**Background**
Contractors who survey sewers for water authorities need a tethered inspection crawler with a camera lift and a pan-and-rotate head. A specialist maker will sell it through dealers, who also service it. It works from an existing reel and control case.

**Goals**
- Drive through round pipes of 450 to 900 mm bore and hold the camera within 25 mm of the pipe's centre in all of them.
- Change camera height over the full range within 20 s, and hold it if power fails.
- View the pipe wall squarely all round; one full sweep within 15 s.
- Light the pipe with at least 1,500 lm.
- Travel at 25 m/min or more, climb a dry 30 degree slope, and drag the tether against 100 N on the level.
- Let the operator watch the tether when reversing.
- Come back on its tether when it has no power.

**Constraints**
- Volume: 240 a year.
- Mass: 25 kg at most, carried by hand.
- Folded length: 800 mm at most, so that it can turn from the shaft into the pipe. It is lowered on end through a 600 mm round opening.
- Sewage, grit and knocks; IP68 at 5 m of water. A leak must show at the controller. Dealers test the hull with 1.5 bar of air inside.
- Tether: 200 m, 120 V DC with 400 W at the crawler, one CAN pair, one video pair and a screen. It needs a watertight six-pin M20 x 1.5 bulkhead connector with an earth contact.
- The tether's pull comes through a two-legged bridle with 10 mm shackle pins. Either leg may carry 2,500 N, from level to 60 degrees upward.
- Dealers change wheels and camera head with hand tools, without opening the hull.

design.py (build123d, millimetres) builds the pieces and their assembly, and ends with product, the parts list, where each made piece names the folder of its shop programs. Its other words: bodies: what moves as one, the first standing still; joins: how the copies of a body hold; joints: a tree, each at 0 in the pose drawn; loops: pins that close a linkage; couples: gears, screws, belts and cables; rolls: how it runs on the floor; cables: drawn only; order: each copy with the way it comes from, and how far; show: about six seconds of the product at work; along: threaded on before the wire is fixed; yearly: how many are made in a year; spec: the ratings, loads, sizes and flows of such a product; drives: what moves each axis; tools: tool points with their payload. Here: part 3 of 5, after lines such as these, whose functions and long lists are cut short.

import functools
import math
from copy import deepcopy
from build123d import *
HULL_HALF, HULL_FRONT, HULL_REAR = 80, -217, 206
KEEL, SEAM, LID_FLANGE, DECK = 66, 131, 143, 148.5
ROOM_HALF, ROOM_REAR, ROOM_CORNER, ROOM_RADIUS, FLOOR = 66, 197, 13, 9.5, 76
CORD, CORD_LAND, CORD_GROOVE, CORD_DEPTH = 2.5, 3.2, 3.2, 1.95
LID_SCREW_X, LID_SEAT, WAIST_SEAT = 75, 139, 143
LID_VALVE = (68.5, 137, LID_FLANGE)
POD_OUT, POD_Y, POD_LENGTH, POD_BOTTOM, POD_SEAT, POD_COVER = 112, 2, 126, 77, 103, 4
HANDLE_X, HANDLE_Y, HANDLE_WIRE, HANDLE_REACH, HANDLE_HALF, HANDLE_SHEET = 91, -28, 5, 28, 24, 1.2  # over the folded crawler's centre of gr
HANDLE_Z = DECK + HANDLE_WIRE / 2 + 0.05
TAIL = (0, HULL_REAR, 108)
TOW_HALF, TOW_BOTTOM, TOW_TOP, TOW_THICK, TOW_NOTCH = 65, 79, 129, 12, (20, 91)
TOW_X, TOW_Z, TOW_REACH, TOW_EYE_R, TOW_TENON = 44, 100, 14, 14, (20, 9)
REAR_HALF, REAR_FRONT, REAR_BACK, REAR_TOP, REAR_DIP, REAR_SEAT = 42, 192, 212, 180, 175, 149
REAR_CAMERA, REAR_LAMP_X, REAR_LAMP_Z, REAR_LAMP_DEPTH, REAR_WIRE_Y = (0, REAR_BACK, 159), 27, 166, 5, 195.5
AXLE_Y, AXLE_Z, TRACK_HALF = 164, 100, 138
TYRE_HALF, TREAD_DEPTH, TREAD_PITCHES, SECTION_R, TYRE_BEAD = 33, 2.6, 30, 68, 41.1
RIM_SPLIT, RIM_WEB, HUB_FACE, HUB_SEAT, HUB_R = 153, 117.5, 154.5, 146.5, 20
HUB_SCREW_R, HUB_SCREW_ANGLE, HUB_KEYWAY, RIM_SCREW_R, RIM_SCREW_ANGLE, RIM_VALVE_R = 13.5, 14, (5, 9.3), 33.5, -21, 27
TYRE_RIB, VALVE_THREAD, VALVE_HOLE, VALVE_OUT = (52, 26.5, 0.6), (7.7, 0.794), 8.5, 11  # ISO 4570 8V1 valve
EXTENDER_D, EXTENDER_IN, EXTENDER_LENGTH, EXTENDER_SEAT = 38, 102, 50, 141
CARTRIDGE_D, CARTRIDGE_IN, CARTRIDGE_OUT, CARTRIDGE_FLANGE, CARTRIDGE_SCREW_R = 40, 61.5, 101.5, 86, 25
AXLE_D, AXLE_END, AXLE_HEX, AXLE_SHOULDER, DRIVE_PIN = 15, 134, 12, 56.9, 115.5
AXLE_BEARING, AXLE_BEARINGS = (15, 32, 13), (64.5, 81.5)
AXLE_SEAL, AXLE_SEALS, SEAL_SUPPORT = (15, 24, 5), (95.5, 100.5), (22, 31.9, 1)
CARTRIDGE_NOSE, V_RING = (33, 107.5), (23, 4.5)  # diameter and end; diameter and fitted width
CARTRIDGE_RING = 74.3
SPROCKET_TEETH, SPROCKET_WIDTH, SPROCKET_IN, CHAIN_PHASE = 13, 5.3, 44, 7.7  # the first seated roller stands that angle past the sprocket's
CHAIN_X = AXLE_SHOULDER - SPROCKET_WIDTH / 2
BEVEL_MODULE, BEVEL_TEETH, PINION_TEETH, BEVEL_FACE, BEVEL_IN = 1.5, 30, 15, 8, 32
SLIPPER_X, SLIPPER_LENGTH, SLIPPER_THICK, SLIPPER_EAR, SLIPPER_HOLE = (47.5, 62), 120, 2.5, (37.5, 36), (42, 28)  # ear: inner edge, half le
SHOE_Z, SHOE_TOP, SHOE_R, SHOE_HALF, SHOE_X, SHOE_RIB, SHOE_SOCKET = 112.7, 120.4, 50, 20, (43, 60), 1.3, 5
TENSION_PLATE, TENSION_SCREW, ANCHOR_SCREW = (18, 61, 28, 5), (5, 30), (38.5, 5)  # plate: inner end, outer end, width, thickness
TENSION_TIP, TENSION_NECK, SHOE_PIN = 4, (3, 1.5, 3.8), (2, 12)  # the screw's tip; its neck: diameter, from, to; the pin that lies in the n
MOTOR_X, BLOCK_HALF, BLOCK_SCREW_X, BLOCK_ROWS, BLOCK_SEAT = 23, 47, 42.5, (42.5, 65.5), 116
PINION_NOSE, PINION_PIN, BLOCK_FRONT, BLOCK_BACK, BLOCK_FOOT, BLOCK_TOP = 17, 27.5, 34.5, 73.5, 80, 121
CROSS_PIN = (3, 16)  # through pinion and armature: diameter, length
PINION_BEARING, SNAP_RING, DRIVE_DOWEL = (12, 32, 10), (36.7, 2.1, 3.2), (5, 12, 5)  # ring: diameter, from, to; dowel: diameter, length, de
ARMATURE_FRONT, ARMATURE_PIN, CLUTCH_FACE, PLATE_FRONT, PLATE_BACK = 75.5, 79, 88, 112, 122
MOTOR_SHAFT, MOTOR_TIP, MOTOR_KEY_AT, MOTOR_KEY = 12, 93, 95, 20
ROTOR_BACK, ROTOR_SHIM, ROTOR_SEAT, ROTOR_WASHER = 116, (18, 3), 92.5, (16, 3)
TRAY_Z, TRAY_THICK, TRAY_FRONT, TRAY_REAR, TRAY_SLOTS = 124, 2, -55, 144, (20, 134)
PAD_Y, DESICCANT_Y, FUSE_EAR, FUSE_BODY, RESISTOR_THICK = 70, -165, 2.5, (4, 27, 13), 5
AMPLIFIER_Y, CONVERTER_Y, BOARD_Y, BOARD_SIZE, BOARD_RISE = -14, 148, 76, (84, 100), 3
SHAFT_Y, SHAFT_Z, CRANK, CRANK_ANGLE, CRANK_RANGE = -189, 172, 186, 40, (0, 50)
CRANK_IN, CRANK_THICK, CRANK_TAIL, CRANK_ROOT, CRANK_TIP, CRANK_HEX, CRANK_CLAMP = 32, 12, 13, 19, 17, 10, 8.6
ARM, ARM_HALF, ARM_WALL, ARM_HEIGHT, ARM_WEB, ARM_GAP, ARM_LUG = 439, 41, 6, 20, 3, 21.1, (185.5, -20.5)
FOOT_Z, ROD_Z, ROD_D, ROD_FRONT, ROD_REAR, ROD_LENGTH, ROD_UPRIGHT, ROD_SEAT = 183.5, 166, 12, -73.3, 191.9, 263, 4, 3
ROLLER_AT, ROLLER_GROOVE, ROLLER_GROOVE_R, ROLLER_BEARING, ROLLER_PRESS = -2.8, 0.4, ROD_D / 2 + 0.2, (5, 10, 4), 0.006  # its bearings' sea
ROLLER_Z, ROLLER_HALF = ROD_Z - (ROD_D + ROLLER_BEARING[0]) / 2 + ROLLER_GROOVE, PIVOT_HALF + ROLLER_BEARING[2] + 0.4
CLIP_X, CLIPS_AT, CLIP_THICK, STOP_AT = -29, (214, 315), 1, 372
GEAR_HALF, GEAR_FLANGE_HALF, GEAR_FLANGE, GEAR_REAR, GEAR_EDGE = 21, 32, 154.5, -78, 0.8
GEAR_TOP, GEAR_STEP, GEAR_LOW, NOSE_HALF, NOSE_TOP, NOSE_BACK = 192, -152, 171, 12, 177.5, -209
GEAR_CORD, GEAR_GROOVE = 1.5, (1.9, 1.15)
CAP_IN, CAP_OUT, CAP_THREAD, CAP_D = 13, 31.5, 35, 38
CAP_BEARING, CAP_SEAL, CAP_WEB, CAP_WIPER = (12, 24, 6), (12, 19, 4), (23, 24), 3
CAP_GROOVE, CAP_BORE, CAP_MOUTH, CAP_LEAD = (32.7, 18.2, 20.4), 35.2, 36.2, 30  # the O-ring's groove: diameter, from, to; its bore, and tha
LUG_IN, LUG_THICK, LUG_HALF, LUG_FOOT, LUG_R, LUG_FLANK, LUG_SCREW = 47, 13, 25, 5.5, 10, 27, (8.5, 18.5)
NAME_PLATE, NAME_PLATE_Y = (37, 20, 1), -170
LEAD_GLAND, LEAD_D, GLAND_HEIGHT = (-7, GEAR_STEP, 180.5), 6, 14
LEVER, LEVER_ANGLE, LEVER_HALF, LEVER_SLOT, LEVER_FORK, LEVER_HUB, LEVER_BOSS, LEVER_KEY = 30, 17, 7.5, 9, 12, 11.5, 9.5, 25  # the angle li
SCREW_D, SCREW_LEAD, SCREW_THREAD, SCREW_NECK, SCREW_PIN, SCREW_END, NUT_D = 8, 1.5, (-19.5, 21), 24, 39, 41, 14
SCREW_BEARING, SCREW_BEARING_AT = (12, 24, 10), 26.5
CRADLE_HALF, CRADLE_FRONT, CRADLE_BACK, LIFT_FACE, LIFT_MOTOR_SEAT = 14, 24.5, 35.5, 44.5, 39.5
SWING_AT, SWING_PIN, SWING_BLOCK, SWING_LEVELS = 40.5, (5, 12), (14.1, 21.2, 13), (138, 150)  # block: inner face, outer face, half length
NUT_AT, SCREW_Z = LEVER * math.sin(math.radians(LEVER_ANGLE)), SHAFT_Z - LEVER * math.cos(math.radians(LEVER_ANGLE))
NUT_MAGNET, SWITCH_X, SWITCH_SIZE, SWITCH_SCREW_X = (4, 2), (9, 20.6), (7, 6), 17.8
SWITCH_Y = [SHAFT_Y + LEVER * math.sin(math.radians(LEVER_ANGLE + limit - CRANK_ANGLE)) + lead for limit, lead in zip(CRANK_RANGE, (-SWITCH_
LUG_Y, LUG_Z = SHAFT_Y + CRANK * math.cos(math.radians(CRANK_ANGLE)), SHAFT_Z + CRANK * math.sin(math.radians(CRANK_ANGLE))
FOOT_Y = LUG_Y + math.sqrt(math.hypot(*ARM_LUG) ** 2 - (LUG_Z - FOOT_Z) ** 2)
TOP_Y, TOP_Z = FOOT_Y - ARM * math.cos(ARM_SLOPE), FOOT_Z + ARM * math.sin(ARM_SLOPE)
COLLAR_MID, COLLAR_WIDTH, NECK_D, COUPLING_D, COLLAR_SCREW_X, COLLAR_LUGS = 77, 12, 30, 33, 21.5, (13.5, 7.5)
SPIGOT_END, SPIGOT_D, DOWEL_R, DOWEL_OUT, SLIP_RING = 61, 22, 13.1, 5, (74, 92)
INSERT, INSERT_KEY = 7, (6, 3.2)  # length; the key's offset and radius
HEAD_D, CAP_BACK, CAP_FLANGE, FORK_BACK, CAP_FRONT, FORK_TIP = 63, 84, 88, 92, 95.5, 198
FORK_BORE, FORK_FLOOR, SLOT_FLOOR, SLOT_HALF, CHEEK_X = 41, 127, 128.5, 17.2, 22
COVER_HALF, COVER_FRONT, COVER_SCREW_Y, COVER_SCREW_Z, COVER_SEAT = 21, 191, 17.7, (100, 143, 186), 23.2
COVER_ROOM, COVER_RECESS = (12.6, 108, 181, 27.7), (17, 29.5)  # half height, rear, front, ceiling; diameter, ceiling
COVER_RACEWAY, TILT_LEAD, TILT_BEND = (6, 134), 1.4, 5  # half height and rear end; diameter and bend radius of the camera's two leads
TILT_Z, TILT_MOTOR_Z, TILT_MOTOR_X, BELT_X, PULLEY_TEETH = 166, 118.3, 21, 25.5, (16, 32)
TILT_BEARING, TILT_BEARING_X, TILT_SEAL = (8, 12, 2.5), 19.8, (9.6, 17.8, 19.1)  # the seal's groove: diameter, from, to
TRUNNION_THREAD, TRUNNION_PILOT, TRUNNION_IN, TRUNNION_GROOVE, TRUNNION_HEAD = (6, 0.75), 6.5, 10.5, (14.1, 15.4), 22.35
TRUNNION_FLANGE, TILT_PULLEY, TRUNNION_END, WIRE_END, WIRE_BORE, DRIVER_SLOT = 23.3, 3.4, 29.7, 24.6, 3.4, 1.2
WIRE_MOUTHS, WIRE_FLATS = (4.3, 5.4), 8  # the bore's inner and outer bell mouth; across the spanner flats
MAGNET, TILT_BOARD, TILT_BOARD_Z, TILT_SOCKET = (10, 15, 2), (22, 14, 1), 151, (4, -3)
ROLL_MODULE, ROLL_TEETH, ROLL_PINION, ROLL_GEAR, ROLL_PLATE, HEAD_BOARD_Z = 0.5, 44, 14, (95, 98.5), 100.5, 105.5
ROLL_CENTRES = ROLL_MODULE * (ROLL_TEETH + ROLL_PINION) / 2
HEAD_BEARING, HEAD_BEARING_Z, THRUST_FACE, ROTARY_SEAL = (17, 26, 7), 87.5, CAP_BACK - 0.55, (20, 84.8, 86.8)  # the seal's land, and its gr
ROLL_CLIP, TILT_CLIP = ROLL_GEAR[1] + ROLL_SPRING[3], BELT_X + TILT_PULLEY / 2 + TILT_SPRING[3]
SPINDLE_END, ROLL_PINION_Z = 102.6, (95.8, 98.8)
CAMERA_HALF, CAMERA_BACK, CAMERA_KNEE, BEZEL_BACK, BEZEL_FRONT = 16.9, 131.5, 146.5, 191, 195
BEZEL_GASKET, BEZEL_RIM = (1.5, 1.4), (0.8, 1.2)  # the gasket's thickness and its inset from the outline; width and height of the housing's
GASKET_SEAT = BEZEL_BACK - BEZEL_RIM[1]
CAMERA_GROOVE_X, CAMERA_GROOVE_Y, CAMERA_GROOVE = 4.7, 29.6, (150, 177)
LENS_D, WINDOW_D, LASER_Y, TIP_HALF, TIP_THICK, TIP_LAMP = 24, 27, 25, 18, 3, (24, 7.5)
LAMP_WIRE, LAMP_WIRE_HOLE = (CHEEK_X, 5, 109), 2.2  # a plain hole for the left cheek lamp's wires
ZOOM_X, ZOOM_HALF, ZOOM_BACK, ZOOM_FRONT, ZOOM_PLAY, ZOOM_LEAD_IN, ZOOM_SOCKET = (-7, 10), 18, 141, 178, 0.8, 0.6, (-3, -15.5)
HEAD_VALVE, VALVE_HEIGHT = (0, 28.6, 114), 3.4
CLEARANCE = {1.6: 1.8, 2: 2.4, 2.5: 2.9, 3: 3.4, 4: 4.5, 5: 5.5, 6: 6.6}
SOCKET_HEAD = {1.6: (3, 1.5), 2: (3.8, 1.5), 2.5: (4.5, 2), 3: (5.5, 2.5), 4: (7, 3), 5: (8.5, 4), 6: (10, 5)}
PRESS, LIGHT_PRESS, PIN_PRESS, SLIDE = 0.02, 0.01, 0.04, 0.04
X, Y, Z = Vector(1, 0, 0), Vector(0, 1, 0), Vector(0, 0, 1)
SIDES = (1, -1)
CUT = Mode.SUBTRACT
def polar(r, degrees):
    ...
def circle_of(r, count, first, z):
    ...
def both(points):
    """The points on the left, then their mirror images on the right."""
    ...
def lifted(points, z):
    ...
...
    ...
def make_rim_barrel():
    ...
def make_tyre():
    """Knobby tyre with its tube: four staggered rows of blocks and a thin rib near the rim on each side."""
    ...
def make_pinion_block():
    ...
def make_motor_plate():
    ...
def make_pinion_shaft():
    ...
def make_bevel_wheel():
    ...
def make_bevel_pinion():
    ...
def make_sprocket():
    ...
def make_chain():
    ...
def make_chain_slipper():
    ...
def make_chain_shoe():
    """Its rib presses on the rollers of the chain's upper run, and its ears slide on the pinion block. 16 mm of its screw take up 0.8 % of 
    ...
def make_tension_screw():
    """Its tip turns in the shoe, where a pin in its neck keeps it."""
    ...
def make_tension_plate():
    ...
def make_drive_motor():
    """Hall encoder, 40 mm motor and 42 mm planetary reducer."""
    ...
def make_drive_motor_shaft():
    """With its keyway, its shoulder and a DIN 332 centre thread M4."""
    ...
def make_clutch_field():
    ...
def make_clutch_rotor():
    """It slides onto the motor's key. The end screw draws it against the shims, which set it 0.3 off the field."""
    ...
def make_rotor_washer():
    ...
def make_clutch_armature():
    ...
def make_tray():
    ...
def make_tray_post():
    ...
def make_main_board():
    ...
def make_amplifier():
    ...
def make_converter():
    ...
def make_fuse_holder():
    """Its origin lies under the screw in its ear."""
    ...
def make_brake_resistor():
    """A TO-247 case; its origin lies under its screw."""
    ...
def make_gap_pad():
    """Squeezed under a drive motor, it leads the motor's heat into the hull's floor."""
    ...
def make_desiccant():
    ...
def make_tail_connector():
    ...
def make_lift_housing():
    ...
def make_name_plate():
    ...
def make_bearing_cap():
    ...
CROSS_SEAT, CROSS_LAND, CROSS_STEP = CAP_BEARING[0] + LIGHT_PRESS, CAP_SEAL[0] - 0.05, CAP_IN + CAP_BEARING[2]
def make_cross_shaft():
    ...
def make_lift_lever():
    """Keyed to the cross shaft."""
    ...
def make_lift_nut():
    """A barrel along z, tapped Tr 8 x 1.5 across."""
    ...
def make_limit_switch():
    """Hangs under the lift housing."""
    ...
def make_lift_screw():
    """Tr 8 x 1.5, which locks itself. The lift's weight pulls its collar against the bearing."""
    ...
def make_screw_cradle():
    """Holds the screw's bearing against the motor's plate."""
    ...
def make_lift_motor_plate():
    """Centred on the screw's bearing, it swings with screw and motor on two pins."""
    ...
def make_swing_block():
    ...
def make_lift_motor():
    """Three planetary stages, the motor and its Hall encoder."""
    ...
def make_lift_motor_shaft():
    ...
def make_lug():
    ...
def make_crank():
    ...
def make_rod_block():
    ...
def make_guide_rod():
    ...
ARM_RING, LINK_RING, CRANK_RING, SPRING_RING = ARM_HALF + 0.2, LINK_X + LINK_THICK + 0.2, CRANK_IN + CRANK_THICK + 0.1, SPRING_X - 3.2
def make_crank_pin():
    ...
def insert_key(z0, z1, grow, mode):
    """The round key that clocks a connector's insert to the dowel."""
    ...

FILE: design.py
# Camera head


def make_spindle():
    """Stands still in the collar."""
    (bore, _, width), seat, nose = HEAD_BEARING, HEAD_BEARING_Z, MAGNET[0] - SLIDE
    with BuildPart() as spindle:
        turned(shaft([(SPIGOT_D - SLIDE, SPIGOT_END, 69), (19.6, 69, 71), (SPIGOT_D - SLIDE, 71, COLLAR_MID), (COUPLING_D, COLLAR_MID, COLLAR_MID + 2.5), (NECK_D, COLLAR_MID + 2.5, THRUST_FACE),
                      (ROTARY_SEAL[0], THRUST_FACE, seat), (bore + LIGHT_PRESS, seat, seat + width), (nose, seat + width, ROLL_CLIP - 0.1), (9.6, ROLL_CLIP - 0.1, ROLL_CLIP + 1), (nose, ROLL_CLIP + 1, SPINDLE_END)]))
        for z, lead in ((seat, 0.6), (seat + width, 0.3)):
            chamfer(spindle.edges().filter_by_position(Axis.Z, z, z).sort_by(SortBy.RADIUS)[-1], lead)
        holes([(0, 0, SPIGOT_END)], -Z, [(16, INSERT), (12.6, SLIP_RING[1] - SPIGOT_END), (6, SPINDLE_END - SPIGOT_END)], lead=0.4)
        insert_key(SPIGOT_END, SPIGOT_END + INSERT, 0, CUT)
        holes([(0, DOWEL_R, COLLAR_MID)], -Z, [(2.1, DOWEL_OUT + 0.2)], point=140)
    return spindle.part

def make_fork_cap():
    r, (land, *groove) = HEAD_D / 2 - 0.5, ROTARY_SEAL
    with BuildPart() as cap:
        turned([(0, CAP_BACK), (17.4, CAP_BACK), (18, CAP_BACK + 0.6), (18, CAP_FLANGE), (r - 1.5, CAP_FLANGE), (r, CAP_FLANGE + 1.5), (r, FORK_BACK), ((FORK_BORE - SLIDE) / 2, FORK_BACK),
                ((FORK_BORE - SLIDE) / 2, CAP_FRONT - 0.3), ((FORK_BORE - SLIDE) / 2 - 0.3, CAP_FRONT), (0, CAP_FRONT)])
        turned(sleeve(FORK_BORE - 2.4, FORK_BORE + 1, FORK_BACK + 0.5, FORK_BACK + 2.5, 0), mode=CUT)  # O-ring 38 x 1.5
        holes([(0, 0, CAP_FRONT)], Z, [(HEAD_BEARING[1] - LIGHT_PRESS, CAP_FRONT - HEAD_BEARING_Z), (land + 0.4, 20)], lead=0.3)  # bearing 3803
        turned(sleeve(land, land + 2.5, *groove, 0), mode=CUT)  # O-ring 20 x 1.5
        holes(CAP_SCREWS, Z, [(CLEARANCE[2.5], FORK_BACK - CAP_FLANGE)])
        tapped(POST_SCREWS, Z, 2, 5.7)
    return cap.part


def make_roll_gear():
    """A disc spring clamps it to a lining on the spindle, where it slips at 0.6 N m."""
    back, front = ROLL_GEAR
    with BuildPart() as gear:
        extrude(gear_outline(ROLL_MODULE, ROLL_TEETH, 0.05, Plane.XY.offset(back)), front - back, dir=Z)
        holes([(0, 0, back)], -Z, [(MAGNET[0], front - back)], lead=0.3)
    return gear.part


def d_shaft(z0, z1, grow, mode):
    """The flatted 3 mm shaft of an N20 gearbox."""
    with BuildSketch(Plane.XY.offset(z0)) as section:
        Circle(1.5 + grow)
        with Locations((0, -2 - grow)):
            Rectangle(4, 2, mode=CUT)
    extrude(section.sketch, z1 - z0, dir=Z, mode=mode)


def make_roll_pinion():
    with BuildPart() as pinion:
        extrude(gear_outline(ROLL_MODULE, ROLL_PINION, 0.04, Plane.XY, 90 + 180 / ROLL_PINION, 0.9), ROLL_PINION_Z[1] - ROLL_PINION_Z[0], dir=Z)
        d_shaft(0, 4, SLIDE / 2, CUT)
    return pinion.part


def make_small_motor():
    """N20 gearbox, motor and solder tags; the face lies on z = 0."""
    with BuildPart() as motor:
        prism(Plane.XY, rounded(-6, 6, -5, 5, 0.6), -9)
        with BuildSketch(Plane.XY.offset(-9)):
            Circle(6)
            Rectangle(12, 10, mode=Mode.INTERSECT)
        extrude(amount=-15)
        with Locations(*SMALL_MOTOR_TAGS):
            Box(0.3, 1.5, 1.2, align=(Align.CENTER, Align.CENTER, Align.MAX))
        turned(sleeve(0, 3.96, 0, 0.7, 0))
        holes([(0, 0, 0.7)], Z, [(3.06, 5)])
        holes(SMALL_MOTOR_HOLES, Z, [(1.6, 2.6)])
    return motor.part


def make_small_motor_shaft():
    with BuildPart() as output:
        turned(sleeve(0, 3, -4.2, 1.5, 0))
        d_shaft(1.5, 5.8, 0, Mode.ADD)
    return output.part


def make_roll_plate():
    with BuildPart() as plate:
        turned(sleeve(MAGNET[1] + 2.5, FORK_BORE - 1, 0, 1, 0))
        holes([(0, -ROLL_CENTRES, 0)], -Z, [(4, 1)])
        holes(moved(SMALL_MOTOR_HOLES, (0, -ROLL_CENTRES, 0)), -Z, [(CLEARANCE[1.6], 1)])
        holes(lifted(POST_SCREWS, 0), -Z, [(CLEARANCE[2], 1)])
    return plate.part


HEAD_BOARD = (FORK_BORE / 2 - 0.8, -8, 1)


def make_head_board():
    radius, edge, thick = HEAD_BOARD
    with BuildPart() as board:
        with BuildSketch():
            Circle(radius)
            split(bisect_by=Plane.XZ.offset(-edge), keep=Keep.BOTTOM)
        extrude(amount=thick)
        holes(lifted(POST_SCREWS, 0), -Z, [(2.2, thick)])
    return board.part


def cheek_plane(side, x):
    """Looks out of a cheek; u is y (mirrored on the right), v is z."""
    return Plane((side * x, 0, 0), side * Y, side * X)


def cheek_seal_line(side=1):
    half, rear, front, _ = COVER_ROOM
    return outline(cheek_plane(side, CHEEK_X), rounded(-half - 1.6, half + 1.6, rear - 1.6, front + 1.6, 7.1))


def fork_blank():
    with BuildPart() as blank:
        turned(sleeve(0, HEAD_D, FORK_BACK, FORK_TIP, 0))
        holes([(0, 0, FORK_BACK)], -Z, [(FORK_BORE, FORK_FLOOR - FORK_BACK)], lead=0.4)
    return blank.part


def make_fork():
    r, seat = HEAD_D / 2, CHEEK_X - TILT_BEARING_X
    with BuildPart() as fork:
        add(fork_blank())
        prism(Plane.XY.offset(SLOT_FLOOR), symmetric([(SLOT_HALF, -HEAD_D), (SLOT_HALF, HEAD_D)]), FORK_TIP - SLOT_FLOOR, CUT)
        for s in SIDES:
            prism(Plane.YZ.offset(-HEAD_D), [(s * (TIP_HALF + 3), FORK_TIP), (s * (TIP_HALF + 13), FORK_TIP - 10), (s * (TIP_HALF + 13), FORK_TIP)], 2 * HEAD_D, CUT)
            prism(cheek_plane(s, CHEEK_X), rounded(-COVER_HALF, COVER_HALF, FORK_BACK - 10, COVER_FRONT, 2.2), r, CUT)
            seal_groove(cheek_seal_line(s), 1.3, 0.75, s * X)
            holes([(s * CHEEK_X, 0, TILT_Z)], s * X, [(TILT_BEARING[1] - LIGHT_PRESS, seat), (10.2, seat + 0.1), (8.2, CHEEK_X - SLOT_HALF)])  # bearing MR128
            turned(sleeve(0, *TILT_SEAL, 0), at((0, 0, TILT_Z), s * X), CUT)  # O-ring 8 x 1
            prism(cheek_plane(s, CHEEK_X), rounded(-6.6, 6.6, TILT_MOTOR_Z - 6.5, TILT_MOTOR_Z + 6.5, 1.6), -5, CUT)  # window to the gear room
            tapped([(s * x, y, z) for x, y, z in COVER_SCREWS[:2]], s * X, 2, 4.5)
            holes([(s * x, y, z) for x, y, z in COVER_SCREWS[2:]], s * X, [(2, CHEEK_X - SLOT_HALF)])
            # The lamp's pocket and the way of its wires, which are potted with it
            prism(Plane.XY.offset(FORK_TIP), rounded(s * 23.3 - 4.9, s * 23.3 + 4.9, -11.5, 11.5, 3.6), -5, CUT)
            holes([(s * 19.6, 0, FORK_TIP - 5)], Z, [(2, 16)], point=140)
            holes([(s * CHEEK_X, 0, 178.4)], s * X, [(3, 3)], point=118)
        prism(cheek_plane(1, CHEEK_X), rounded(-12.3, 12.3, TILT_MOTOR_Z - 6.5, TILT_MOTOR_Z + 6.5, 1.6), TILT_MOTOR_X - CHEEK_X, CUT)
        holes(TILT_PLATE_SCREWS, X, [(2, 3.5)])
        tapped([(-CHEEK_X, -x, TILT_BOARD_Z + y) for x, y, _ in TILT_BOARD_HOLES], -X, 1.6, 2.6)
        holes([LAMP_WIRE], X, [(LAMP_WIRE_HOLE, 4)])
        tapped(both(TIP_SCREWS), Z, 1.6, 4)
        tapped(CAP_SCREWS, -Z, 2.5, 4.8)
        holes([(0, r, HEAD_VALVE[2])], Y, [(20.4, r - HEAD_VALVE[1]), (8, 14)])  # M8 x 1
    return fork.part


def make_cheek_cover():
    (half, rear, front, ceiling), (raceway, raceway_end) = COVER_ROOM, COVER_RACEWAY
    with BuildPart() as cover:
        edge = COVER_HALF - 0.1
        prism(cheek_plane(1, CHEEK_X), [(-edge, FORK_BACK), (edge, FORK_BACK), (edge, COVER_FRONT - 0.1, 2.4), (-edge, COVER_FRONT - 0.1, 2.4)], HEAD_D)
        turned(sleeve(0, HEAD_D, FORK_BACK, COVER_FRONT, 0), mode=Mode.INTERSECT)
        prism(cheek_plane(1, CHEEK_X), rounded(-half, half, rear, front, 5.5), ceiling - CHEEK_X, CUT)
        holes([(CHEEK_X, 0, TILT_Z)], -X, [(COVER_RECESS[0], COVER_RECESS[1] - CHEEK_X), (9, TRUNNION_END + 0.4 - CHEEK_X)])
        prism(cheek_plane(1, CHEEK_X), rounded(-raceway, raceway, raceway_end, TILT_Z + raceway, 5.5), COVER_RECESS[1] - CHEEK_X, CUT)  # for the camera's leads
        holes([(HEAD_D / 2, y, z) for _, y, z in COVER_SCREWS], X, [(4.3, HEAD_D / 2 - COVER_SEAT), (CLEARANCE[2], HEAD_D / 2 - CHEEK_X)])
    return cover.part


def make_tilt_plate():
    with BuildPart() as plate:
        with BuildSketch():
            RectangleRounded(24.2, 12.4, 2)
        extrude(amount=1)
        holes([(0, 0, 0)], -Z, [(4, 1)])
        holes(SMALL_MOTOR_HOLES, -Z, [(CLEARANCE[1.6], 1)])
        holes([(y, 0, 0) for _, y, _ in TILT_PLATE_SCREWS], -Z, [(CLEARANCE[2], 1)])
    return plate.part


def make_tilt_board():
    """Its sensor reads the angle of the magnet on the wire trunnion."""
    width, length, thick = TILT_BOARD
    with BuildPart() as board:
        with BuildSketch():
            RectangleRounded(width, length, 2)
        extrude(amount=thick)
        holes(TILT_BOARD_HOLES, -Z, [(CLEARANCE[1.6], thick)])
    return board.part


def pulley_radius(teeth):
    """Over the teeth of a GT2 pulley."""
    return teeth / math.pi - 0.254


def pulley(teeth, width):
    with BuildSketch(Plane.XY.offset(-width / 2)) as section:
        Circle(pulley_radius(teeth))
        with PolarLocations(pulley_radius(teeth) - 0.15, teeth):
            Circle(0.6, mode=CUT)
    extrude(section.sketch, width, dir=Z)


def make_motor_pulley():
    with BuildPart() as wheel:
        pulley(PULLEY_TEETH[0], 4)
        for z in (-2, 1.6):
            turned(sleeve(0, 12, z, z + 0.4, 0))
        d_shaft(-2, 2, SLIDE / 2, CUT)
    return wheel.part


def make_tilt_pulley():
    """A disc spring clamps it to a lining on the drive trunnion, where it slips at 0.36 N m."""
    with BuildPart() as wheel:
        pulley(PULLEY_TEETH[1], TILT_PULLEY)
        holes([(0, 0, -TILT_PULLEY / 2)], -Z, [(TILT_BEARING[0] + PRESS, TILT_PULLEY)], lead=0.3)
    return wheel.part


def make_belt():
    small, large, centres = *map(pulley_radius, PULLEY_TEETH), TILT_Z - TILT_MOTOR_Z
    lean = math.degrees(math.acos((small - large) / centres))
    with BuildPart() as belt:
        for grow, mode in ((0.8, Mode.ADD), (0, CUT)):
            with BuildSketch():
                with BuildLine():
                    near = [Vector(*polar(small + grow, a)) for a in (lean, 180, -lean)]
                    far = [Vector(*polar(large + grow, a)) + X * centres for a in (lean, 0, -lean)]
                    ThreePointArc(*near)
                    ThreePointArc(*far)
                    Line(near[0], far[0])
                    Line(near[2], far[2])
                make_face()
            extrude(amount=1.5, both=True, mode=mode)
    return belt.part


TRUNNION_NECK, PULLEY_SEAT = TRUNNION_HEAD + 0.25, TILT_BEARING[0] - PRESS
DRIVE_HEAD = [(18, TRUNNION_NECK, TRUNNION_FLANGE), (PULLEY_SEAT, TRUNNION_FLANGE, TILT_CLIP - 0.1), (7.6, TILT_CLIP - 0.1, TILT_CLIP + 0.8), (PULLEY_SEAT, TILT_CLIP + 0.8, TRUNNION_END)]


def trunnion_blank(head):
    """It screws into the camera's housing up to its shoulder, centred by a pilot and sealed by an O-ring 5 x 1. It slides through its bearing, and its head centres the camera between the cheeks."""
    groove, pilot = TRUNNION_GROOVE
    with BuildPart() as blank:
        turned(shaft([(TRUNNION_THREAD[0], TRUNNION_IN, groove), (5, groove, pilot), (TRUNNION_PILOT - PRESS, pilot, CAMERA_HALF), (TILT_BEARING[0] - LIGHT_PRESS, CAMERA_HALF, TRUNNION_HEAD),
                      (9, TRUNNION_HEAD, TRUNNION_NECK), *head], 0.3))
        chamfer(blank.edges().filter_by_position(Axis.Z, CAMERA_HALF, CAMERA_HALF).sort_by(SortBy.RADIUS)[-1], 0.3)
    return blank.part


def make_drive_trunnion():
    with BuildPart() as pin:
        add(trunnion_blank(DRIVE_HEAD))
        prism(Plane.XY.offset(TRUNNION_END), symmetric([(8, -0.6), (8, 0.6)]), -DRIVER_SLOT, CUT)
    return pin.part


def make_wire_trunnion():
    """It is turned in by two flats, so that nothing breaks its smooth bore."""
    with BuildPart() as hollow:
        add(trunnion_blank([(MAGNET[0] - SLIDE, TRUNNION_NECK, WIRE_END)]))
        holes([(0, 0, WIRE_END)], Z, [(WIRE_BORE, WIRE_END - TRUNNION_IN)])
        for z, way, mouth in zip((TRUNNION_IN, WIRE_END), (-Z, Z), WIRE_MOUTHS):
            bell_mouth((0, 0, z), way, WIRE_BORE, mouth)
        for s in SIDES:
            prism(Plane.XY.offset(TRUNNION_NECK), symmetric([(WIRE_FLATS, s * WIRE_FLATS / 2), (WIRE_FLATS, s * WIRE_FLATS)]), WIRE_END - TRUNNION_NECK, CUT)
    return hollow.part


def camera_section(z):
    with BuildSketch(Plane.XY.offset(z)) as section:
        Circle(HEAD_D / 2)
        Rectangle(2 * CAMERA_HALF, HEAD_D, mode=Mode.INTERSECT)
    return section.sketch


CAMERA_MOUTH = rounded(-12.5, 12.5, -27.8, 27.8, 8)


def make_camera_housing():
    front = BEZEL_BACK
    with BuildPart() as housing:
        extrude(camera_section(CAMERA_BACK), front - CAMERA_BACK, dir=Z)
        prism(Plane.YZ.offset(-HEAD_D), symmetric([(13, CAMERA_BACK), (HEAD_D / 2 + 0.5, CAMERA_KNEE + 0.4), (HEAD_D / 2 + 0.5, front)]), 2 * HEAD_D, Mode.INTERSECT)
        # The bezel is screwed down on a rim, which sets the gasket's squeeze
        seat = offset_face(camera_section(GASKET_SEAT), -BEZEL_RIM[0])
        extrude(seat.fillet_2d(3.2, seat.vertices()), BEZEL_RIM[1], dir=Z, mode=CUT)
        prism(Plane.XY.offset(front), CAMERA_MOUTH, ZOOM_FRONT - 2 - front, CUT)
        # The zoom block slides in with play; its screws then draw it up against the pocket's roof, onto the window's axis
        prism(Plane.XY.offset(front), rounded(-TRUNNION_IN, TRUNNION_IN, -ZOOM_HALF - ZOOM_PLAY, ZOOM_HALF, 7.2), -51.4, CUT)
        chamfer(housing.faces().filter_by(Axis.Z).filter_by_position(Axis.Z, ZOOM_FRONT - 2.1, ZOOM_FRONT - 1.9)[0].inner_wires()[0].edges(), ZOOM_LEAD_IN)
        for s in SIDES:
            for x in (CAMERA_GROOVE_X, -CAMERA_GROOVE_X):
                prism(Plane((0, s * CAMERA_GROOVE_Y, 0), -s * X, s * Y), rounded(x - 2.2, x + 2.2, *CAMERA_GROOVE, 2.1), 3, CUT)
            holes([(s * CAMERA_HALF, 0, TILT_Z)], s * X, [(TRUNNION_PILOT, CAMERA_HALF - TRUNNION_GROOVE[0] + 0.1), (TRUNNION_THREAD[0], CAMERA_HALF)], lead=0.15)  # M6 x 0.75
        holes(ZOOM_SCREWS, Y, [(CLEARANCE[2], 13)])
        tapped(BEZEL_SCREWS, Z, 1.6, 4)
    return housing.part


def make_bezel():
    thick = BEZEL_FRONT - BEZEL_BACK
    with BuildPart() as bezel:
        extrude(camera_section(BEZEL_BACK), thick, dir=Z)
        turned([(HEAD_D / 2 - 1, BEZEL_FRONT), (HEAD_D / 2 + 1, BEZEL_FRONT - 2), (HEAD_D / 2 + 1, BEZEL_FRONT)], mode=CUT)
        holes([(0, 0, BEZEL_FRONT)], Z, [(LENS_D, thick)], lead=2)
        holes([(0, 0, BEZEL_BACK)], -Z, [(WINDOW_D + 0.1, 1.5)])
        for s in SIDES:
            prism(Plane.XY.offset(BEZEL_FRONT), rounded(-2.6, 2.6, s * 22.3 - 5.3, s * 22.3 + 5.3, 2.5), -1.5, CUT)
            holes([(0, s * LASER_Y, BEZEL_FRONT)], Z, [(4.1, thick)])
        holes(BEZEL_LAMPS, Z, [(5.1, thick)], lead=0.9)
        holes(lifted(BEZEL_SCREWS, BEZEL_FRONT), Z, [(3.2, 1.8), (CLEARANCE[1.6], thick)])
    return bezel.part


def make_bezel_gasket():
    """Sheet of 40 Shore A, which the bezel's four small screws can squeeze all round."""
    thick, inset = BEZEL_GASKET
    with BuildPart() as gasket:
        extrude(offset_face(camera_section(0), -inset), thick, dir=Z)
        prism(Plane.XY, CAMERA_MOUTH, thick, CUT)
        holes(lifted(BEZEL_SCREWS, 0), -Z, [(CLEARANCE[1.6], thick)])
    return gasket.part


def make_lamp_plate():
    front = FORK_TIP + TIP_THICK
    with BuildPart() as plate:
        turned([(0, FORK_TIP), (HEAD_D / 2, FORK_TIP), (HEAD_D / 2, front - 1), (HEAD_D / 2 - 1, front), (0, front)])
        prism(Plane.XY.offset(FORK_TIP), [(SLOT_HALF, -TIP_HALF), (HEAD_D, -TIP_HALF), (HEAD_D, TIP_HALF), (SLOT_HALF, TIP_HALF)], TIP_THICK, Mode.INTERSECT)
        holes([(TIP_LAMP[0], s * TIP_LAMP[1], front) for s in SIDES], Z, [(5.6, TIP_THICK)], lead=1.5)
        holes(lifted(TIP_SCREWS, front), Z, [(3.2, 1.7), (CLEARANCE[1.6], TIP_THICK)])
    return plate.part


def make_cheek_lamp():
    with BuildPart() as lamp:
        prism(Plane.XY.offset(FORK_TIP - 5), rounded(18.5, 28.1, -11.4, 11.4, 3.6), 2)
        for s in SIDES:
            turned([(0, FORK_TIP - 3), (2.75, FORK_TIP - 3), (2.75, FORK_TIP + 1), (1.9, FORK_TIP + 1.7), (0, FORK_TIP + 2)], Pos(TIP_LAMP[0], s * TIP_LAMP[1]))
        holes([(19.6, 0, FORK_TIP - 5)], -Z, [(2, 2)])
    return lamp.part


def make_zoom_block():
    """Its board lies on the drive's side, which leaves room for the leads on the other; its socket stands under the lens."""
    (right, left), (x, y) = ZOOM_X, ZOOM_SOCKET
    with BuildPart() as block:
        prism(Plane.XY.offset(ZOOM_BACK), [(right, -ZOOM_HALF, 4.8), (left, -ZOOM_HALF, 7.5), (left, ZOOM_HALF, 7.5), (right, ZOOM_HALF, 4.8)], ZOOM_FRONT - ZOOM_BACK)
        prism(Plane.XY.offset(ZOOM_FRONT), rounded(x, x + 8, y - 1.5, y + 1.5, 0.3), 3)
        turned([(0, ZOOM_FRONT), (11.8, ZOOM_FRONT), (11.8, 190), (10.4, 190), (9.6, 188.6), (8, 188.6), (7.2, 187.2), (5.6, 187.2), (5, 186), (2.6, 186.7), (0, 187)])
        holes([(x, ZOOM_HALF, z) for x, _, z in ZOOM_SCREWS], Y, [(2, 6)])
    return block.part


# Standard parts


def plain(profile):
    with BuildPart() as part:
        turned(profile)
    return part.part


def keyed(profile, top, key, depth):
    with BuildPart() as screw:
        turned(profile)
        with BuildSketch(Plane.XY.offset(top)):
            RegularPolygon(key / 2, 6, major_radius=False)
        extrude(amount=-depth, mode=CUT)
    return screw.part


def shank(d, length):
    return [(0, -length), (0.38 * d, -length), (d / 2, 0.12 * d - length)]


@functools.cache
def cap_screw(d, length):
    """ISO 4762."""
    head, key = SOCKET_HEAD[d]
    return keyed([*shank(d, length), (d / 2, 0), (head / 2, 0), (head / 2, 0.9 * d), (head / 2 - 0.08 * d, d), (0, d)], d, key, 0.55 * d)


@functools.cache
def sunk_screw(d, length):
    """ISO 10642."""
    return keyed([*shank(d, length), (d / 2, -0.62 * d), (1.12 * d, 0), (0, 0)], 0, 0.63 * d, 0.44 * d)


@functools.cache
def set_screw(d, length):
    """ISO 4026."""
    return keyed([*shank(d, length), (d / 2, 0), (0, 0)], 0, d / 2, 0.39 * d)


@functools.cache
def pan_screw(d, length):
    """ISO 7045."""
    r, high = {1.6: (1.6, 1.3), 2: (2, 1.6), 3: (2.8, 2.4)}[d]
    with BuildPart() as screw:
        turned([*shank(d, length), (d / 2, 0), (r, 0), (r, 0.45 * high), (0.85 * r, 0.78 * high), (0.58 * r, high), (0, high)])
        with Locations((0, 0, high)):
            Box(r, 0.22 * r, high, mode=CUT)
            Box(0.22 * r, r, high, mode=CUT)
    return screw.part


def hex_nut(d, flats, height):
    with BuildPart() as nut:
        hex_prism(flats, 0, height)
        holes([(0, 0, height)], Z, [(d, height)])
    return nut.part


def clinch_nut():
    """Self-clinching nut M3."""
    return plain([(1.5, -0.9), (2.1, -0.9), (2.1, 0), (3.15, 0), (3.15, 1.5), (1.5, 1.5)])


def dowel(d, length):
    """ISO 2338."""
    return plain(shaft([(d, 0, length)], 0.1 * d))


def pull_dowel(d, length):
    """DIN 7979, with a thread M3 in its top to draw it by."""
    with BuildPart() as pin:
        add(dowel(d + LIGHT_PRESS, length))
        holes([(0, 0, length)], Z, [(3, 5)])
    return pin.part


def inner_ring(bore, outside, width):
    return plain(sleeve(bore, bore + 0.32 * (outside - bore), 0, width, 0.1))


def outer_ring(bore, outside, width):
    return plain(sleeve(bore + 0.32 * (outside - bore) + min(0.5, 0.05 * (outside - bore)), outside, 0, width, 0.1))


def snap_outer_ring(bore, outside, width):
    """With a snap ring in its groove."""
    with BuildPart() as race:
        add(outer_ring(bore, outside, width))
        turned(sleeve(outside - 1, *SNAP_RING, 0))
    return race.part


def disc_spring(bore, outside, thick, height):
    """DIN 2093, as fitted; its rim lies on z = 0."""
    a, b = bore / 2, outside / 2
    return plain([(b, 0), (b, thick), (a + 0.4, height), (a, height), (a, height - thick), (b - 0.4, 0)])


def lip_seal(bore, outside, width):
    a, b = bore / 2, outside / 2
    return plain([(b, 0), (b, width - 0.4), (b - 0.4, width), (a + 0.3, width), (a + 0.3, width - 1.6), (a - 0.15, 1.8), (a + 0.5, 0.6), (a + 1.4, 0.6), (a + 1.4, width - 1.5), (b - 1.2, width - 1.5), (b - 1.2, 0)])


def wiper(bore, outside, width):
    """Its lip leads, on z = 0."""
    a, b = bore / 2, outside / 2
    return plain([(a, 0), (b - 0.4, 0), (b, 0.4), (b, width), (a + 0.5, width), (a + 0.5, 1.2), (a, 0.4)])


def v_ring(bore, outside, width):
    """Stretched over its shaft; its lip presses on a face at z = 0."""
    a, b = bore / 2 - 0.4, outside / 2
    return plain([(a, 1.8), (b - 0.5, -0.1), (b, 0.3), (a + 1.6, 1.9), (b, 1.9), (b, width), (a, width)])


def o_ring(bore, cord):
    with BuildPart() as ring:
        Torus((bore + cord) / 2, cord / 2)
    return ring.part


def flanged_bush(bore, outside, length, flange):
    """ISO 3547 flanged polymer bush; the flange lies below z = 0."""
    return plain([(bore / 2 + 0.01, -1), (flange / 2, -1), (flange / 2, 0), (outside / 2, 0), (outside / 2, length - 0.3), (outside / 2 - 0.3, length), (bore / 2 + 0.01, length)])


def circlip(groove, back, thick, inward=False):
    """DIN 471, or DIN 472 for a bore, seated on its groove's diameter."""
    r, way = groove / 2, -1 if inward else 1
    with BuildPart() as ring:
        with BuildSketch():
            with Locations((0.2 * back * way, 0)):
                Circle(r + way * 0.8 * back)
            if inward:
                Circle(r)
                with Locations((-0.2 * back, 0)):
                    Circle(r - 0.8 * back, mode=CUT)
            with Locations(*[(-r - way * 0.7 * back, s * (0.3 + 0.7 * back)) for s in SIDES]):
                Circle(0.72 * back)
                Circle(0.32 * back, mode=CUT)
            Circle(r, mode=Mode.INTERSECT if inward else CUT)
            with Locations((-r, 0)):
                Rectangle(r, 0.6, mode=CUT)
        extrude(amount=thick)
    return ring.part


def parallel_key(length):
    """DIN 6885 A, 4 x 4, in the seat of a 12 mm shaft along z."""
    with BuildPart() as key:
        with BuildSketch(Plane((3.5, 0, length / 2), Z, X)):
            SlotOverall(length - 0.1, 3.98)
        extrude(amount=4)
    return key.part


def gland(thread, length, flats, height, cable):
    with BuildPart() as body:
        turned([(0, -length), (thread / 2, -length), (thread / 2, 0.7 * height), (0.48 * flats, 0.7 * height), (0.47 * flats, 0.85 * height), (0.38 * flats, height), (0, height)])
        for z0, z1 in ((0, 0.16), (0.26, 0.72)):
            with BuildSketch(Plane.XY.offset(z0 * height)):
                RegularPolygon(flats / 2, 6, major_radius=False)
            extrude(amount=(z1 - z0) * height)
        holes([(0, 0, height)], Z, [(cable, height + length)])
    return body.part


def make_handle_plate():
    tunnel = HANDLE_WIRE / 2 + 0.1
    with BuildPart() as plate:
        prism(Plane.XY, rounded(-10.6, -tunnel - 0.1, -HANDLE_HALF - 1, HANDLE_HALF + 1, 2), HANDLE_SHEET)
        prism(Plane.XY, rounded(0, 16, -18.5, 18.5, 2), HANDLE_SHEET)
        for grow, mode in ((HANDLE_SHEET, Mode.ADD), (0, CUT)):
            prism(Plane.XZ.offset(-18.5), symmetric([(tunnel + grow, 0), (tunnel + grow, HANDLE_Z - DECK + tunnel + grow, tunnel + grow - 0.02)]), 37, mode)
        holes(HANDLE_SCREWS, -Z, [(CLEARANCE[3], HANDLE_SHEET)])
    return plate.part


def make_handle_bail():
    with BuildPart() as bail:
        add(cord_along(outline(Plane.XY, rounded(0, HANDLE_REACH, -HANDLE_HALF, HANDLE_HALF, 4.5)), HANDLE_WIRE))
    return bail.part


def make_head_valve():
    with BuildPart() as valve:
        turned([(0, -6), (4, -6), (4, 0), (10, 0), (10, 1), (7.6, VALVE_HEIGHT), (0, VALVE_HEIGHT)])
    return valve.part


def make_valve_cap():
    with BuildPart() as cap:
        with BuildSketch():
            RegularPolygon(5.5, 6, major_radius=False)
        extrude(amount=1.8)
        turned([(0, 1.8), (5, 1.8), (3.6, 2.7), (0, 3)])
    return cap.part


def make_led():
    with BuildPart() as led:
        turned([(0, 0), (2.9, 0), (2.9, 1), (2.5, 1), (2.5, 6.1), (0, 6.1)])
        with Locations((0, 0, 6.1)):
            Sphere(2.5)
        with Locations((0, 0, -2)):
            Box(3, 0.5, 4)
    return led.part


def connector_half(pins):
    """Ten ways in a keyed 16 mm insert; the mating face lies on z = 0."""
    ways = [*circle_of(5, 9, 0, 0), (0, 0, 0)]
    with BuildPart() as insert:
        turned(shaft([(16 - SLIDE, 0, INSERT)], 0.3))
        insert_key(0, INSERT, -SLIDE / 2, Mode.ADD)
        if pins:
            with Locations(*lifted(ways, -1.5)):
                Cylinder(0.5, 3)
        else:
            holes(ways, -Z, [(1.05, 4)], lead=0.3)
    return insert.part


def make_tyre_valve():
    """The tube's own bent stem: it runs inward through the barrel, then along the axle through the rim's web. The wheel comes off to be pumped. Its core isn't drawn."""
    tip, shoulder = RIM_WEB - VALVE_OUT, RIM_WEB + 5
    with BuildLine(Plane.XZ) as way:
        FilletPolyline((TYRE_BEAD, STEM_Z), (RIM_VALVE_R, STEM_Z), (RIM_VALVE_R, tip), radius=7)
    foot = Plane((TYRE_BEAD, 0, STEM_Z), Y, X)
    with BuildPart() as valve:
        with BuildSketch(foot):
            Circle(3)
        sweep(path=way.line)
        turned(shaft([(VALVE_THREAD[0], tip, shoulder), (11, shoulder, shoulder + 2)]), Pos(RIM_VALVE_R, 0))
        with BuildSketch(foot):
            Circle(1.5)
        sweep(path=way.line, mode=CUT)
    return valve.part


def make_dust_cap():
    """Its origin lies on the valve's tip."""
    r = VALVE_THREAD[0] / 2
    return plain([(0, 0), (r, 0), (r, -6), (r + 0.9, -6), (r + 0.9, 2), (r, 3), (0, 3)])


def make_lid_valve():
    return plain([(0, -5), (3, -5), (3, 0), (5.5, 0), (5.5, 3), (3.6, 7.2), (3.2, 8), (2, 8), (2, 5.5), (0, 5.5)])


def make_slip_ring():
    back, front = SLIP_RING
    return plain([(0, back), (6.25, back), (6.25, front), (2.55, front), (2.55, front - 6), (0, front - 6)])


def make_slip_ring_rotor():
    return plain(shaft([(5, SLIP_RING[1] - 5.9, HEAD_BOARD_Z)], 0.2))


def ring(bore, outside, length):
    return plain(sleeve(bore, outside, 0, length, 0))


def capsule(d, length):
    """A sealed module that ends in a window on z = 0."""
    return plain([(0, -length), (d / 2, -length), (d / 2, 0), (0.4 * d, 0), (0.36 * d, -0.04 * d), (0, -0.04 * d)])


# Places of the pieces

HERE = [Location()]
TRAY_TOP = TRAY_Z + TRAY_THICK
DECK_SCREWS = lifted(GEAR_SCREWS, GEAR_FLANGE) + lifted(LUG_SCREWS, DECK + LUG_FOOT)
LUGS = [at((s * LUG_IN, SHAFT_Y, DECK), Z, s * X) for s in SIDES]
ROD_BLOCKS = [at((0, y, DECK), Z, s * X) for s, y in zip(SIDES, (ROD_FRONT, ROD_REAR))]
FOOT, TOP, KNEE = Vector(0, FOOT_Y, FOOT_Z), Vector(0, TOP_Y, TOP_Z), Vector(0, LUG_Y, LUG_Z)
CLIPS = [ARM_FRAME * at((x, ARM_HEIGHT / 2 - ARM_WEB, -CLIP_X - 8), -Y, X) for x in CLIPS_AT]
COLLARS = [frame * Pos(0, 0, COLLAR_MID) for frame in CHEEKS]
ROLL_MOTOR = HEAD * at((0, -ROLL_CENTRES, ROLL_PLATE + 1), -Z, X)
TILT_MOTOR = HEAD * at((TILT_MOTOR_X, 0, TILT_MOTOR_Z), X, Y)
TRUNNIONS = [frame * at((0, 0, TILT_Z), X, Y) for frame in CHEEKS]
TILT_BOARD_FRAME = HEAD * at((-CHEEK_X, 0, TILT_BOARD_Z), -X, -Y)
STEMS = [frame * Rot(0, 0, STEM_ANGLE) for frame in WHEELS]
SWING, NUT = on(SCREW, (0, 0, SWING_AT)), on(SCREW, (0, 0, NUT_AT))
REAR_LAMPS = both([(REAR_LAMP_X, REAR_BACK, REAR_LAMP_Z)])
ROLLER = Vector(0, FOOT_Y + ROLLER_AT, ROLLER_Z)
SHOES = [at((0, SHOE_Y, 0), Z, s * X) for s in SIDES]


def across(*points):
    """Frames that look out to the left and to the right from points in the middle plane."""
    return [at(p, s * X, -Y) for p in points for s in SIDES]


def stations(frames, *heights):
    return [frame * Pos(0, 0, z) for frame in frames for z in heights]


def seats(points, way=Z, frames=HERE):
    return [frame * at(p, way) for frame in frames for p in points]


def copies(piece, places):
    return [place * piece for place in places]


if __name__ == "__main__":
    assembly = Compound(children=[
        Location() * make_hull(),  # Hull-1
        Location() * make_lid(),  # Lid-1
        Pos(0, 0, CORD / 2 - CORD_DEPTH) * cord_along(lid_seal_line(), CORD),  # Lid seal-1
        *copies(cap_screw(4, 16), seats(lifted(LID_SCREWS, LID_SEAT))),  # Lid screw
        *copies(cap_screw(4, 20), seats(lifted(WAIST_SCREWS, WAIST_SEAT))),  # Waist screw
        Pos(LID_VALVE) * make_lid_valve(),  # Hull valve-1
        *copies(make_pod(), PODS),  # Side block

        *copies(cap_screw(5, 30), [at((s * POD_SEAT, y, z), s * X) for s in SIDES for _, y, z in POD_SCREWS]),  # Side block screw
        *copies(make_pod_cover(), [frame * at((POD_OUT, 0, 0), X, Y) for frame in PODS]),  # Side cover
        *copies(pan_screw(2, 8), seats(moved(POD_COVER_SCREWS, POD_COVER * X), X, PODS)),  # Side cover screw
        *copies(make_handle_plate(), HANDLES),  # Handle plate
        *copies(make_handle_bail(), stations(HANDLES, HANDLE_Z - DECK)),  # Handle bail
        *copies(pan_screw(3, 6), seats(lifted(HANDLE_SCREWS, HANDLE_SHEET), Z, HANDLES)),  # Handle screw
        at(TAIL, Y, X) * make_tail_connector(),  # Tail connector-1
        at((0, HULL_REAR, 0), Y, -X) * make_tow_yoke(),  # Tow yoke-1
        *copies(make_tow_eye(), [at((s * TOW_X, HULL_REAR + TOW_THICK, TOW_Z), X, -Z) for s in SIDES]),  # Tow eye
        *copies(cap_screw(5, 20), seats(moved(TOW_SCREWS, TOW_THICK * Y), Y)),  # Tow screw
        Location() * make_rear_housing(),  # Rear housing-1
        Pos(0, REAR_WIRE_Y, LID_FLANGE - 0.25) * o_ring(3.5, 1),  # Rear housing O-ring-1
        *copies(cap_screw(4, 12), seats(lifted(REAR_SCREWS, REAR_SEAT))),  # Rear housing screw
        *copies(pan_screw(2, 4), seats(REAR_FACE_SCREWS, -Y)),  # Rear face screw
        at(REAR_CAMERA, Y) * capsule(18, 13),  # Rear camera-1
        *copies(capsule(14, REAR_LAMP_DEPTH), seats(REAR_LAMPS, Y)),  # Rear lamp
        Location() * make_rear_potting(),  # Rear potting-1

        *copies(make_cartridge(), CARTRIDGES),  # Cartridge
        *copies(o_ring(36.5, 2), stations(AXLES, CARTRIDGE_RING)),  # Cartridge O-ring
        *copies(cap_screw(4, 12), seats(lifted(CARTRIDGE_SCREWS, CARTRIDGE_FLANGE), Z, CARTRIDGES)),  # Cartridge screw
        *copies(inner_ring(*AXLE_BEARING), stations(AXLES, *AXLE_BEARINGS)),  # Axle bearing inner
        *copies(outer_ring(*AXLE_BEARING), stations(AXLES, *AXLE_BEARINGS)),  # Axle bearing outer
        *copies(circlip(33.7, 3.2, 1.2, inward=True), stations(AXLES, AXLE_BEARINGS[0] - 1.2)),  # Cartridge circlip
        *copies(lip_seal(*AXLE_SEAL), [frame * place for frame in AXLES for place in (Pos(0, 0, AXLE_SEALS[0]), at((0, 0, AXLE_SEALS[1] + AXLE_SEAL[2]), -Z))]),  # Axle seal
        *copies(ring(*SEAL_SUPPORT), stations(AXLES, AXLE_SEALS[0] - SEAL_SUPPORT[2])),  # Seal support
        *copies(v_ring(AXLE_D, *V_RING), stations(AXLES, CARTRIDGE_NOSE[1])),  # Dirt seal
        *copies(make_front_axle(), WHEELS[::2]),  # Front axle
        *copies(make_rear_axle(), WHEELS[1::2]),  # Rear axle
        *copies(make_sprocket(), SPROCKETS),  # Sprocket
        *copies(make_bevel_wheel(), stations(WHEELS[::2], MOTOR_X)),  # Bevel wheel
        *copies(circlip(11.5, 1.8, 1), [frame * Pos(0, 0, hub - 1) for frame, hub in zip(WHEELS, 2 * (BEVEL_IN, SPROCKET_IN))]),  # Axle circlip
        *copies(make_chain(), [at((s * CHAIN_X, 0, AXLE_Z), X, Y) for s in SIDES]),  # Chain
        *copies(make_chain_slipper(), [at((0, 0, FLOOR), Z, s * X) for s in SIDES]),  # Chain slipper
        *copies(cap_screw(3, 8), seats(moved(SLIPPER_SCREWS, SLIPPER_THICK * Z))),  # Slipper screw
        *copies(dowel(5, 30), seats([(-15, 0, DRIVE_PIN)], X, WHEELS)),  # Drive pin
        *copies(make_extender(), WHEELS),  # Extender
        *copies(cap_screw(6, 16), stations(WHEELS, EXTENDER_SEAT)),  # Extender screw
        *copies(make_spoked_rim(), WHEELS),  # Spoked rim
        *copies(make_rim_barrel(), WHEELS),  # Rim barrel
        *copies(cap_screw(3, 40), seats(lifted(RIM_SCREWS, RIM_WEB), -Z, WHEELS)),  # Rim screw
        *copies(cap_screw(4, 12), seats(lifted(HUB_SCREWS, HUB_FACE - 4.2), Z, WHEELS)),  # Hub screw
        *copies(make_tyre(), stations(WHEELS, TRACK_HALF)),  # Tyre
        *copies(make_tyre_valve(), STEMS),  # Tyre valve
        *copies(hex_nut(VALVE_THREAD[0], 11, 3), seats([RIM_VALVE], -Z, WHEELS)),  # Valve nut
        *copies(make_dust_cap(), seats(moved([RIM_VALVE], -VALVE_OUT * Z), -Z, WHEELS)),  # Dust cap

        Pos(0, -AXLE_Y, 0) * make_pinion_block(),  # Pinion block-1
        *copies(cap_screw(4, 45), seats(lifted(BLOCK_SCREWS + PLATE_SCREWS, BLOCK_SEAT))),  # Block screw
        *copies(pull_dowel(*DRIVE_DOWEL[:2]), seats(moved(BLOCK_DOWELS + PLATE_DOWELS, -DRIVE_DOWEL[2] * Z))),  # Drive dowel
        *copies(make_chain_shoe(), SHOES),  # Chain shoe
        *copies(make_tension_plate(), stations(SHOES, BLOCK_TOP)),  # Tension plate
        *copies(cap_screw(4, 12), seats(moved(ANCHOR_SCREWS, TENSION_PLATE[3] * Z))),  # Anchor screw
        *copies(make_tension_screw(), seats(lifted(TENSION_SCREWS, SHOE_TOP - SHOE_SOCKET))),  # Tension screw
        *copies(ring(1.2, *SHOE_PIN), seats([SHOE_PIN_AT], -X, SHOES)),  # Shoe pin
        *copies(hex_nut(TENSION_SCREW[0], 8, 2.7), seats(TENSION_SCREWS)),  # Tension nut
        *copies(inner_ring(*PINION_BEARING), stations(DRIVES, BLOCK_FRONT, BLOCK_BACK - PINION_BEARING[2])),  # Pinion bearing inner
        *copies(snap_outer_ring(*PINION_BEARING), [frame * place for frame in DRIVES for place in (Pos(0, 0, BLOCK_FRONT), at((0, 0, BLOCK_BACK), -Z))]),  # Pinion bearing outer
        *copies(make_pinion_shaft(), PINIONS),  # Pinion shaft
        *copies(make_bevel_pinion(), PINIONS),  # Bevel pinion
        *copies(dowel(*CROSS_PIN), seats([(-CROSS_PIN[1] / 2, 0, z) for z in (PINION_PIN, ARMATURE_PIN)], X, PINIONS)),  # Cross pin
        *copies(make_clutch_armature(), PINIONS),  # Clutch armature
        *copies(make_clutch_rotor(), DRIVES),  # Clutch rotor
        *copies(ring(MOTOR_SHAFT + 0.1, *ROTOR_SHIM), stations(DRIVES, ROTOR_BACK)),  # Rotor shim
        *copies(parallel_key(MOTOR_KEY), stations(DRIVES, MOTOR_KEY_AT)),  # Motor key
        *copies(make_rotor_washer(), seats([(0, 0, ROTOR_SEAT)], -Z, DRIVES)),  # Rotor washer
        *copies(sunk_screw(4, 12), seats([(0, 0, ROTOR_SEAT - ROTOR_WASHER[1])], -Z, DRIVES)),  # Rotor screw
        *copies(make_clutch_field(), DRIVES),  # Clutch field
        *copies(cap_screw(3, 8), seats(moved(CLUTCH_SCREWS, -2.5 * Z), -Z, DRIVES)),  # Clutch screw
        Pos(0, -AXLE_Y, 0) * make_motor_plate(),  # Motor plate-1
        *copies(make_drive_motor(), DRIVES),  # Drive motor
        *copies(make_drive_motor_shaft(), DRIVES),  # Drive motor shaft
        *copies(cap_screw(4, 12), seats(MOTOR_SCREWS, -Z, DRIVES)),  # Motor screw
        Pos(0, CONVERTER_Y, FLOOR) * make_converter(),  # Converter-1
        *copies(cap_screw(3, 18), seats(moved(CONVERTER_SCREWS, 12.7 * Z))),  # Converter screw
        Pos(EARTH_SCREW) * ring(3.2, 7, 0.8),  # Earth terminal-1
        Pos(EARTH_SCREW) * Pos(0, 0, 0.8) * cap_screw(3, 6),  # Earth screw-1
        Pos(FUSE_SCREW) * make_fuse_holder(),  # Fuse holder-1
        Pos(FUSE_SCREW) * Pos(0, 0, FUSE_EAR) * cap_screw(3, 8),  # Fuse holder screw-1
        Pos(RESISTOR_SCREW) * make_brake_resistor(),  # Brake resistor-1
        Pos(RESISTOR_SCREW) * Pos(0, 0, RESISTOR_THICK) * cap_screw(3, 10),  # Resistor screw-1
        *copies(make_gap_pad(), seats(both([(MOTOR_X, PAD_Y, FLOOR)]))),  # Gap pad
        Pos(0, DESICCANT_Y, FLOOR) * make_desiccant(),  # Desiccant-1
        *copies(make_tray_post(), seats(TRAY_POSTS)),  # Tray post
        Pos(0, 0, TRAY_Z) * make_tray(),  # Tray-1
        *copies(cap_screw(4, 55), seats(lifted(TRAY_POSTS, TRAY_TOP))),  # Tray screw
        *copies(cap_screw(4, 8), seats(lifted(TRAY_FRONT_SCREWS, TRAY_TOP))),  # Tray front screw
        *copies(make_amplifier(), seats(both([(MOTOR_X, AMPLIFIER_Y, TRAY_TOP)]))),  # Amplifier
        *copies(clinch_nut(), seats(lifted(AMPLIFIER_SCREWS + BOARD_SCREWS, TRAY_Z), -Z)),  # Tray nut
        *copies(cap_screw(3, 8), seats(lifted(AMPLIFIER_SCREWS, TRAY_TOP + 3))),  # Amplifier screw
        *copies(ring(3.2, 6, BOARD_RISE), seats(lifted(BOARD_SCREWS, TRAY_TOP))),  # Board spacer
        Pos(0, BOARD_Y, TRAY_TOP + BOARD_RISE) * make_main_board(),  # Main board-1
        *copies(cap_screw(3, 8), seats(lifted(BOARD_SCREWS, TRAY_TOP + BOARD_RISE + 1.6))),  # Board screw

        Location() * make_lift_housing(),  # Lift housing-1
        Pos(0, 0, GEAR_CORD / 2 - GEAR_GROOVE[1]) * cord_along(gear_seal_line(), GEAR_CORD),  # Lift housing seal-1
        *copies(ring(4.3, 8, 0.5), seats(DECK_SCREWS)),  # Deck washer
        *copies(cap_screw(4, 16), seats(moved(DECK_SCREWS, 0.5 * Z))),  # Deck screw
        Pos(0, NAME_PLATE_Y, GEAR_TOP) * make_name_plate(),  # Name plate-1
        *copies(pan_screw(2, 4), seats(moved(NAME_SCREWS, NAME_PLATE[2] * Z))),  # Name plate screw
        *copies(gland(10, 6, 13, GLAND_HEIGHT, LEAD_D), [at(LEAD_GLAND, Y, X), HEAD * at(CARRIER_GLAND, -Z, X)]),  # Lead gland
        *copies(make_bearing_cap(), CROSS),  # Bearing cap
        *copies(o_ring(32, 1.5), stations(CROSS, sum(CAP_GROOVE[1:]) / 2)),  # Cap O-ring
        *copies(inner_ring(*CAP_BEARING), stations(CROSS, CAP_IN)),  # Cross bearing inner
        *copies(outer_ring(*CAP_BEARING), stations(CROSS, CAP_IN)),  # Cross bearing outer
        *copies(lip_seal(*CAP_SEAL), [frame * place for frame in CROSS for place in (Pos(0, 0, CAP_WEB[0] - CAP_SEAL[2]), at((0, 0, CAP_WEB[1] + CAP_SEAL[2]), -Z))]),  # Cross shaft seal
        *copies(wiper(CROSS_LAND, CAP_SEAL[1], CAP_WIPER), seats([(0, 0, CAP_WEB[1] + CAP_SEAL[2] + CAP_WIPER)], -Z, CROSS)),  # Cross shaft wiper
        LEVER_FRAME * make_cross_shaft(),  # Cross shaft-1
        LEVER_FRAME * Pos(0, 0, -LEVER_KEY / 2) * parallel_key(LEVER_KEY),  # Lever key-1
        LEVER_FRAME * make_lift_lever(),  # Lift lever-1
        at(NUT, X, Y) * make_lift_nut(),  # Lift nut-1
        at(NUT + (LEVER_HALF - NUT_MAGNET[1]) * X, X) * ring(0, *NUT_MAGNET),  # Limit magnet-1
        *copies(make_limit_switch(), [Pos(0, y, DECK) for y in SWITCH_Y]),  # Limit switch
        *copies(pan_screw(2, 10), seats(moved(SWITCH_SCREWS, -SWITCH_SIZE[1] * Z), -Z)),  # Limit screw
        SCREW * make_lift_screw(),  # Lift screw-1
        SCREW * Pos(0, 0, SCREW_BEARING_AT) * inner_ring(*SCREW_BEARING),  # Screw bearing inner-1
        SCREW * Pos(0, 0, SCREW_BEARING_AT) * outer_ring(*SCREW_BEARING),  # Screw bearing outer-1
        SCREW * Pos(0, 0, SCREW_BEARING_AT - 1) * circlip(11.5, 1.8, 1),  # Screw circlip-1
        SCREW * at((-5, 0, SCREW_PIN), X) * ring(1.2, 2, 10),  # Coupling pin-1
        SCREW * make_screw_cradle(),  # Screw cradle-1
        *copies(cap_screw(3, 18), seats(lifted(CRADLE_SCREWS, CRADLE_FRONT), -Z, [SCREW])),  # Cradle screw
        SCREW * make_lift_motor_plate(),  # Lift motor plate-1
        SCREW * make_lift_motor(),  # Lift motor-1
        SCREW * make_lift_motor_shaft(),  # Lift motor shaft-1
        *copies(cap_screw(2.5, 10), seats(lifted(LIFT_MOTOR_SCREWS, LIFT_MOTOR_SEAT), -Z, [SCREW])),  # Lift motor screw
        *copies(dowel(*SWING_PIN), stations(across(SWING), SWING_BLOCK[1] - 0.2 - SWING_PIN[1])),  # Swing pin
        *copies(make_swing_block(), [at((0, SWING.Y, 0), Z, s * X) for s in SIDES]),  # Swing block
        *copies(cap_screw(3, 18), seats(lifted(SWING_SCREWS, SWING_LEVELS[0]), -Z)),  # Swing block screw
        *copies(make_lug(), LUGS),  # Lug
        *copies(flanged_bush(8, 10, 8, 15), stations(CROSS, LUG_IN)),  # Lug bush
        *copies(make_crank(), CRANKS),  # Crank
        *copies(cap_screw(3, 16), seats([(-CRANK_CLAMP, CRANK_ROOT / 2 - 2, 0)], Y, CRANKS)),  # Crank screw
        *copies(make_crank_pin(), across(KNEE)),  # Crank pin
        *copies(circlip(5.7, 1.3, 0.7), stations(across(KNEE), CRANK_RING)),  # Crank circlip
        *copies(make_rod_block(), ROD_BLOCKS),  # Rod block
        *copies(sunk_screw(4, 12), seats(moved(ROD_SCREWS, 5 * Z))),  # Rod block screw
        at((0, (ROD_FRONT + ROD_REAR) / 2, ROD_Z), Y) * make_guide_rod(),  # Guide rod-1
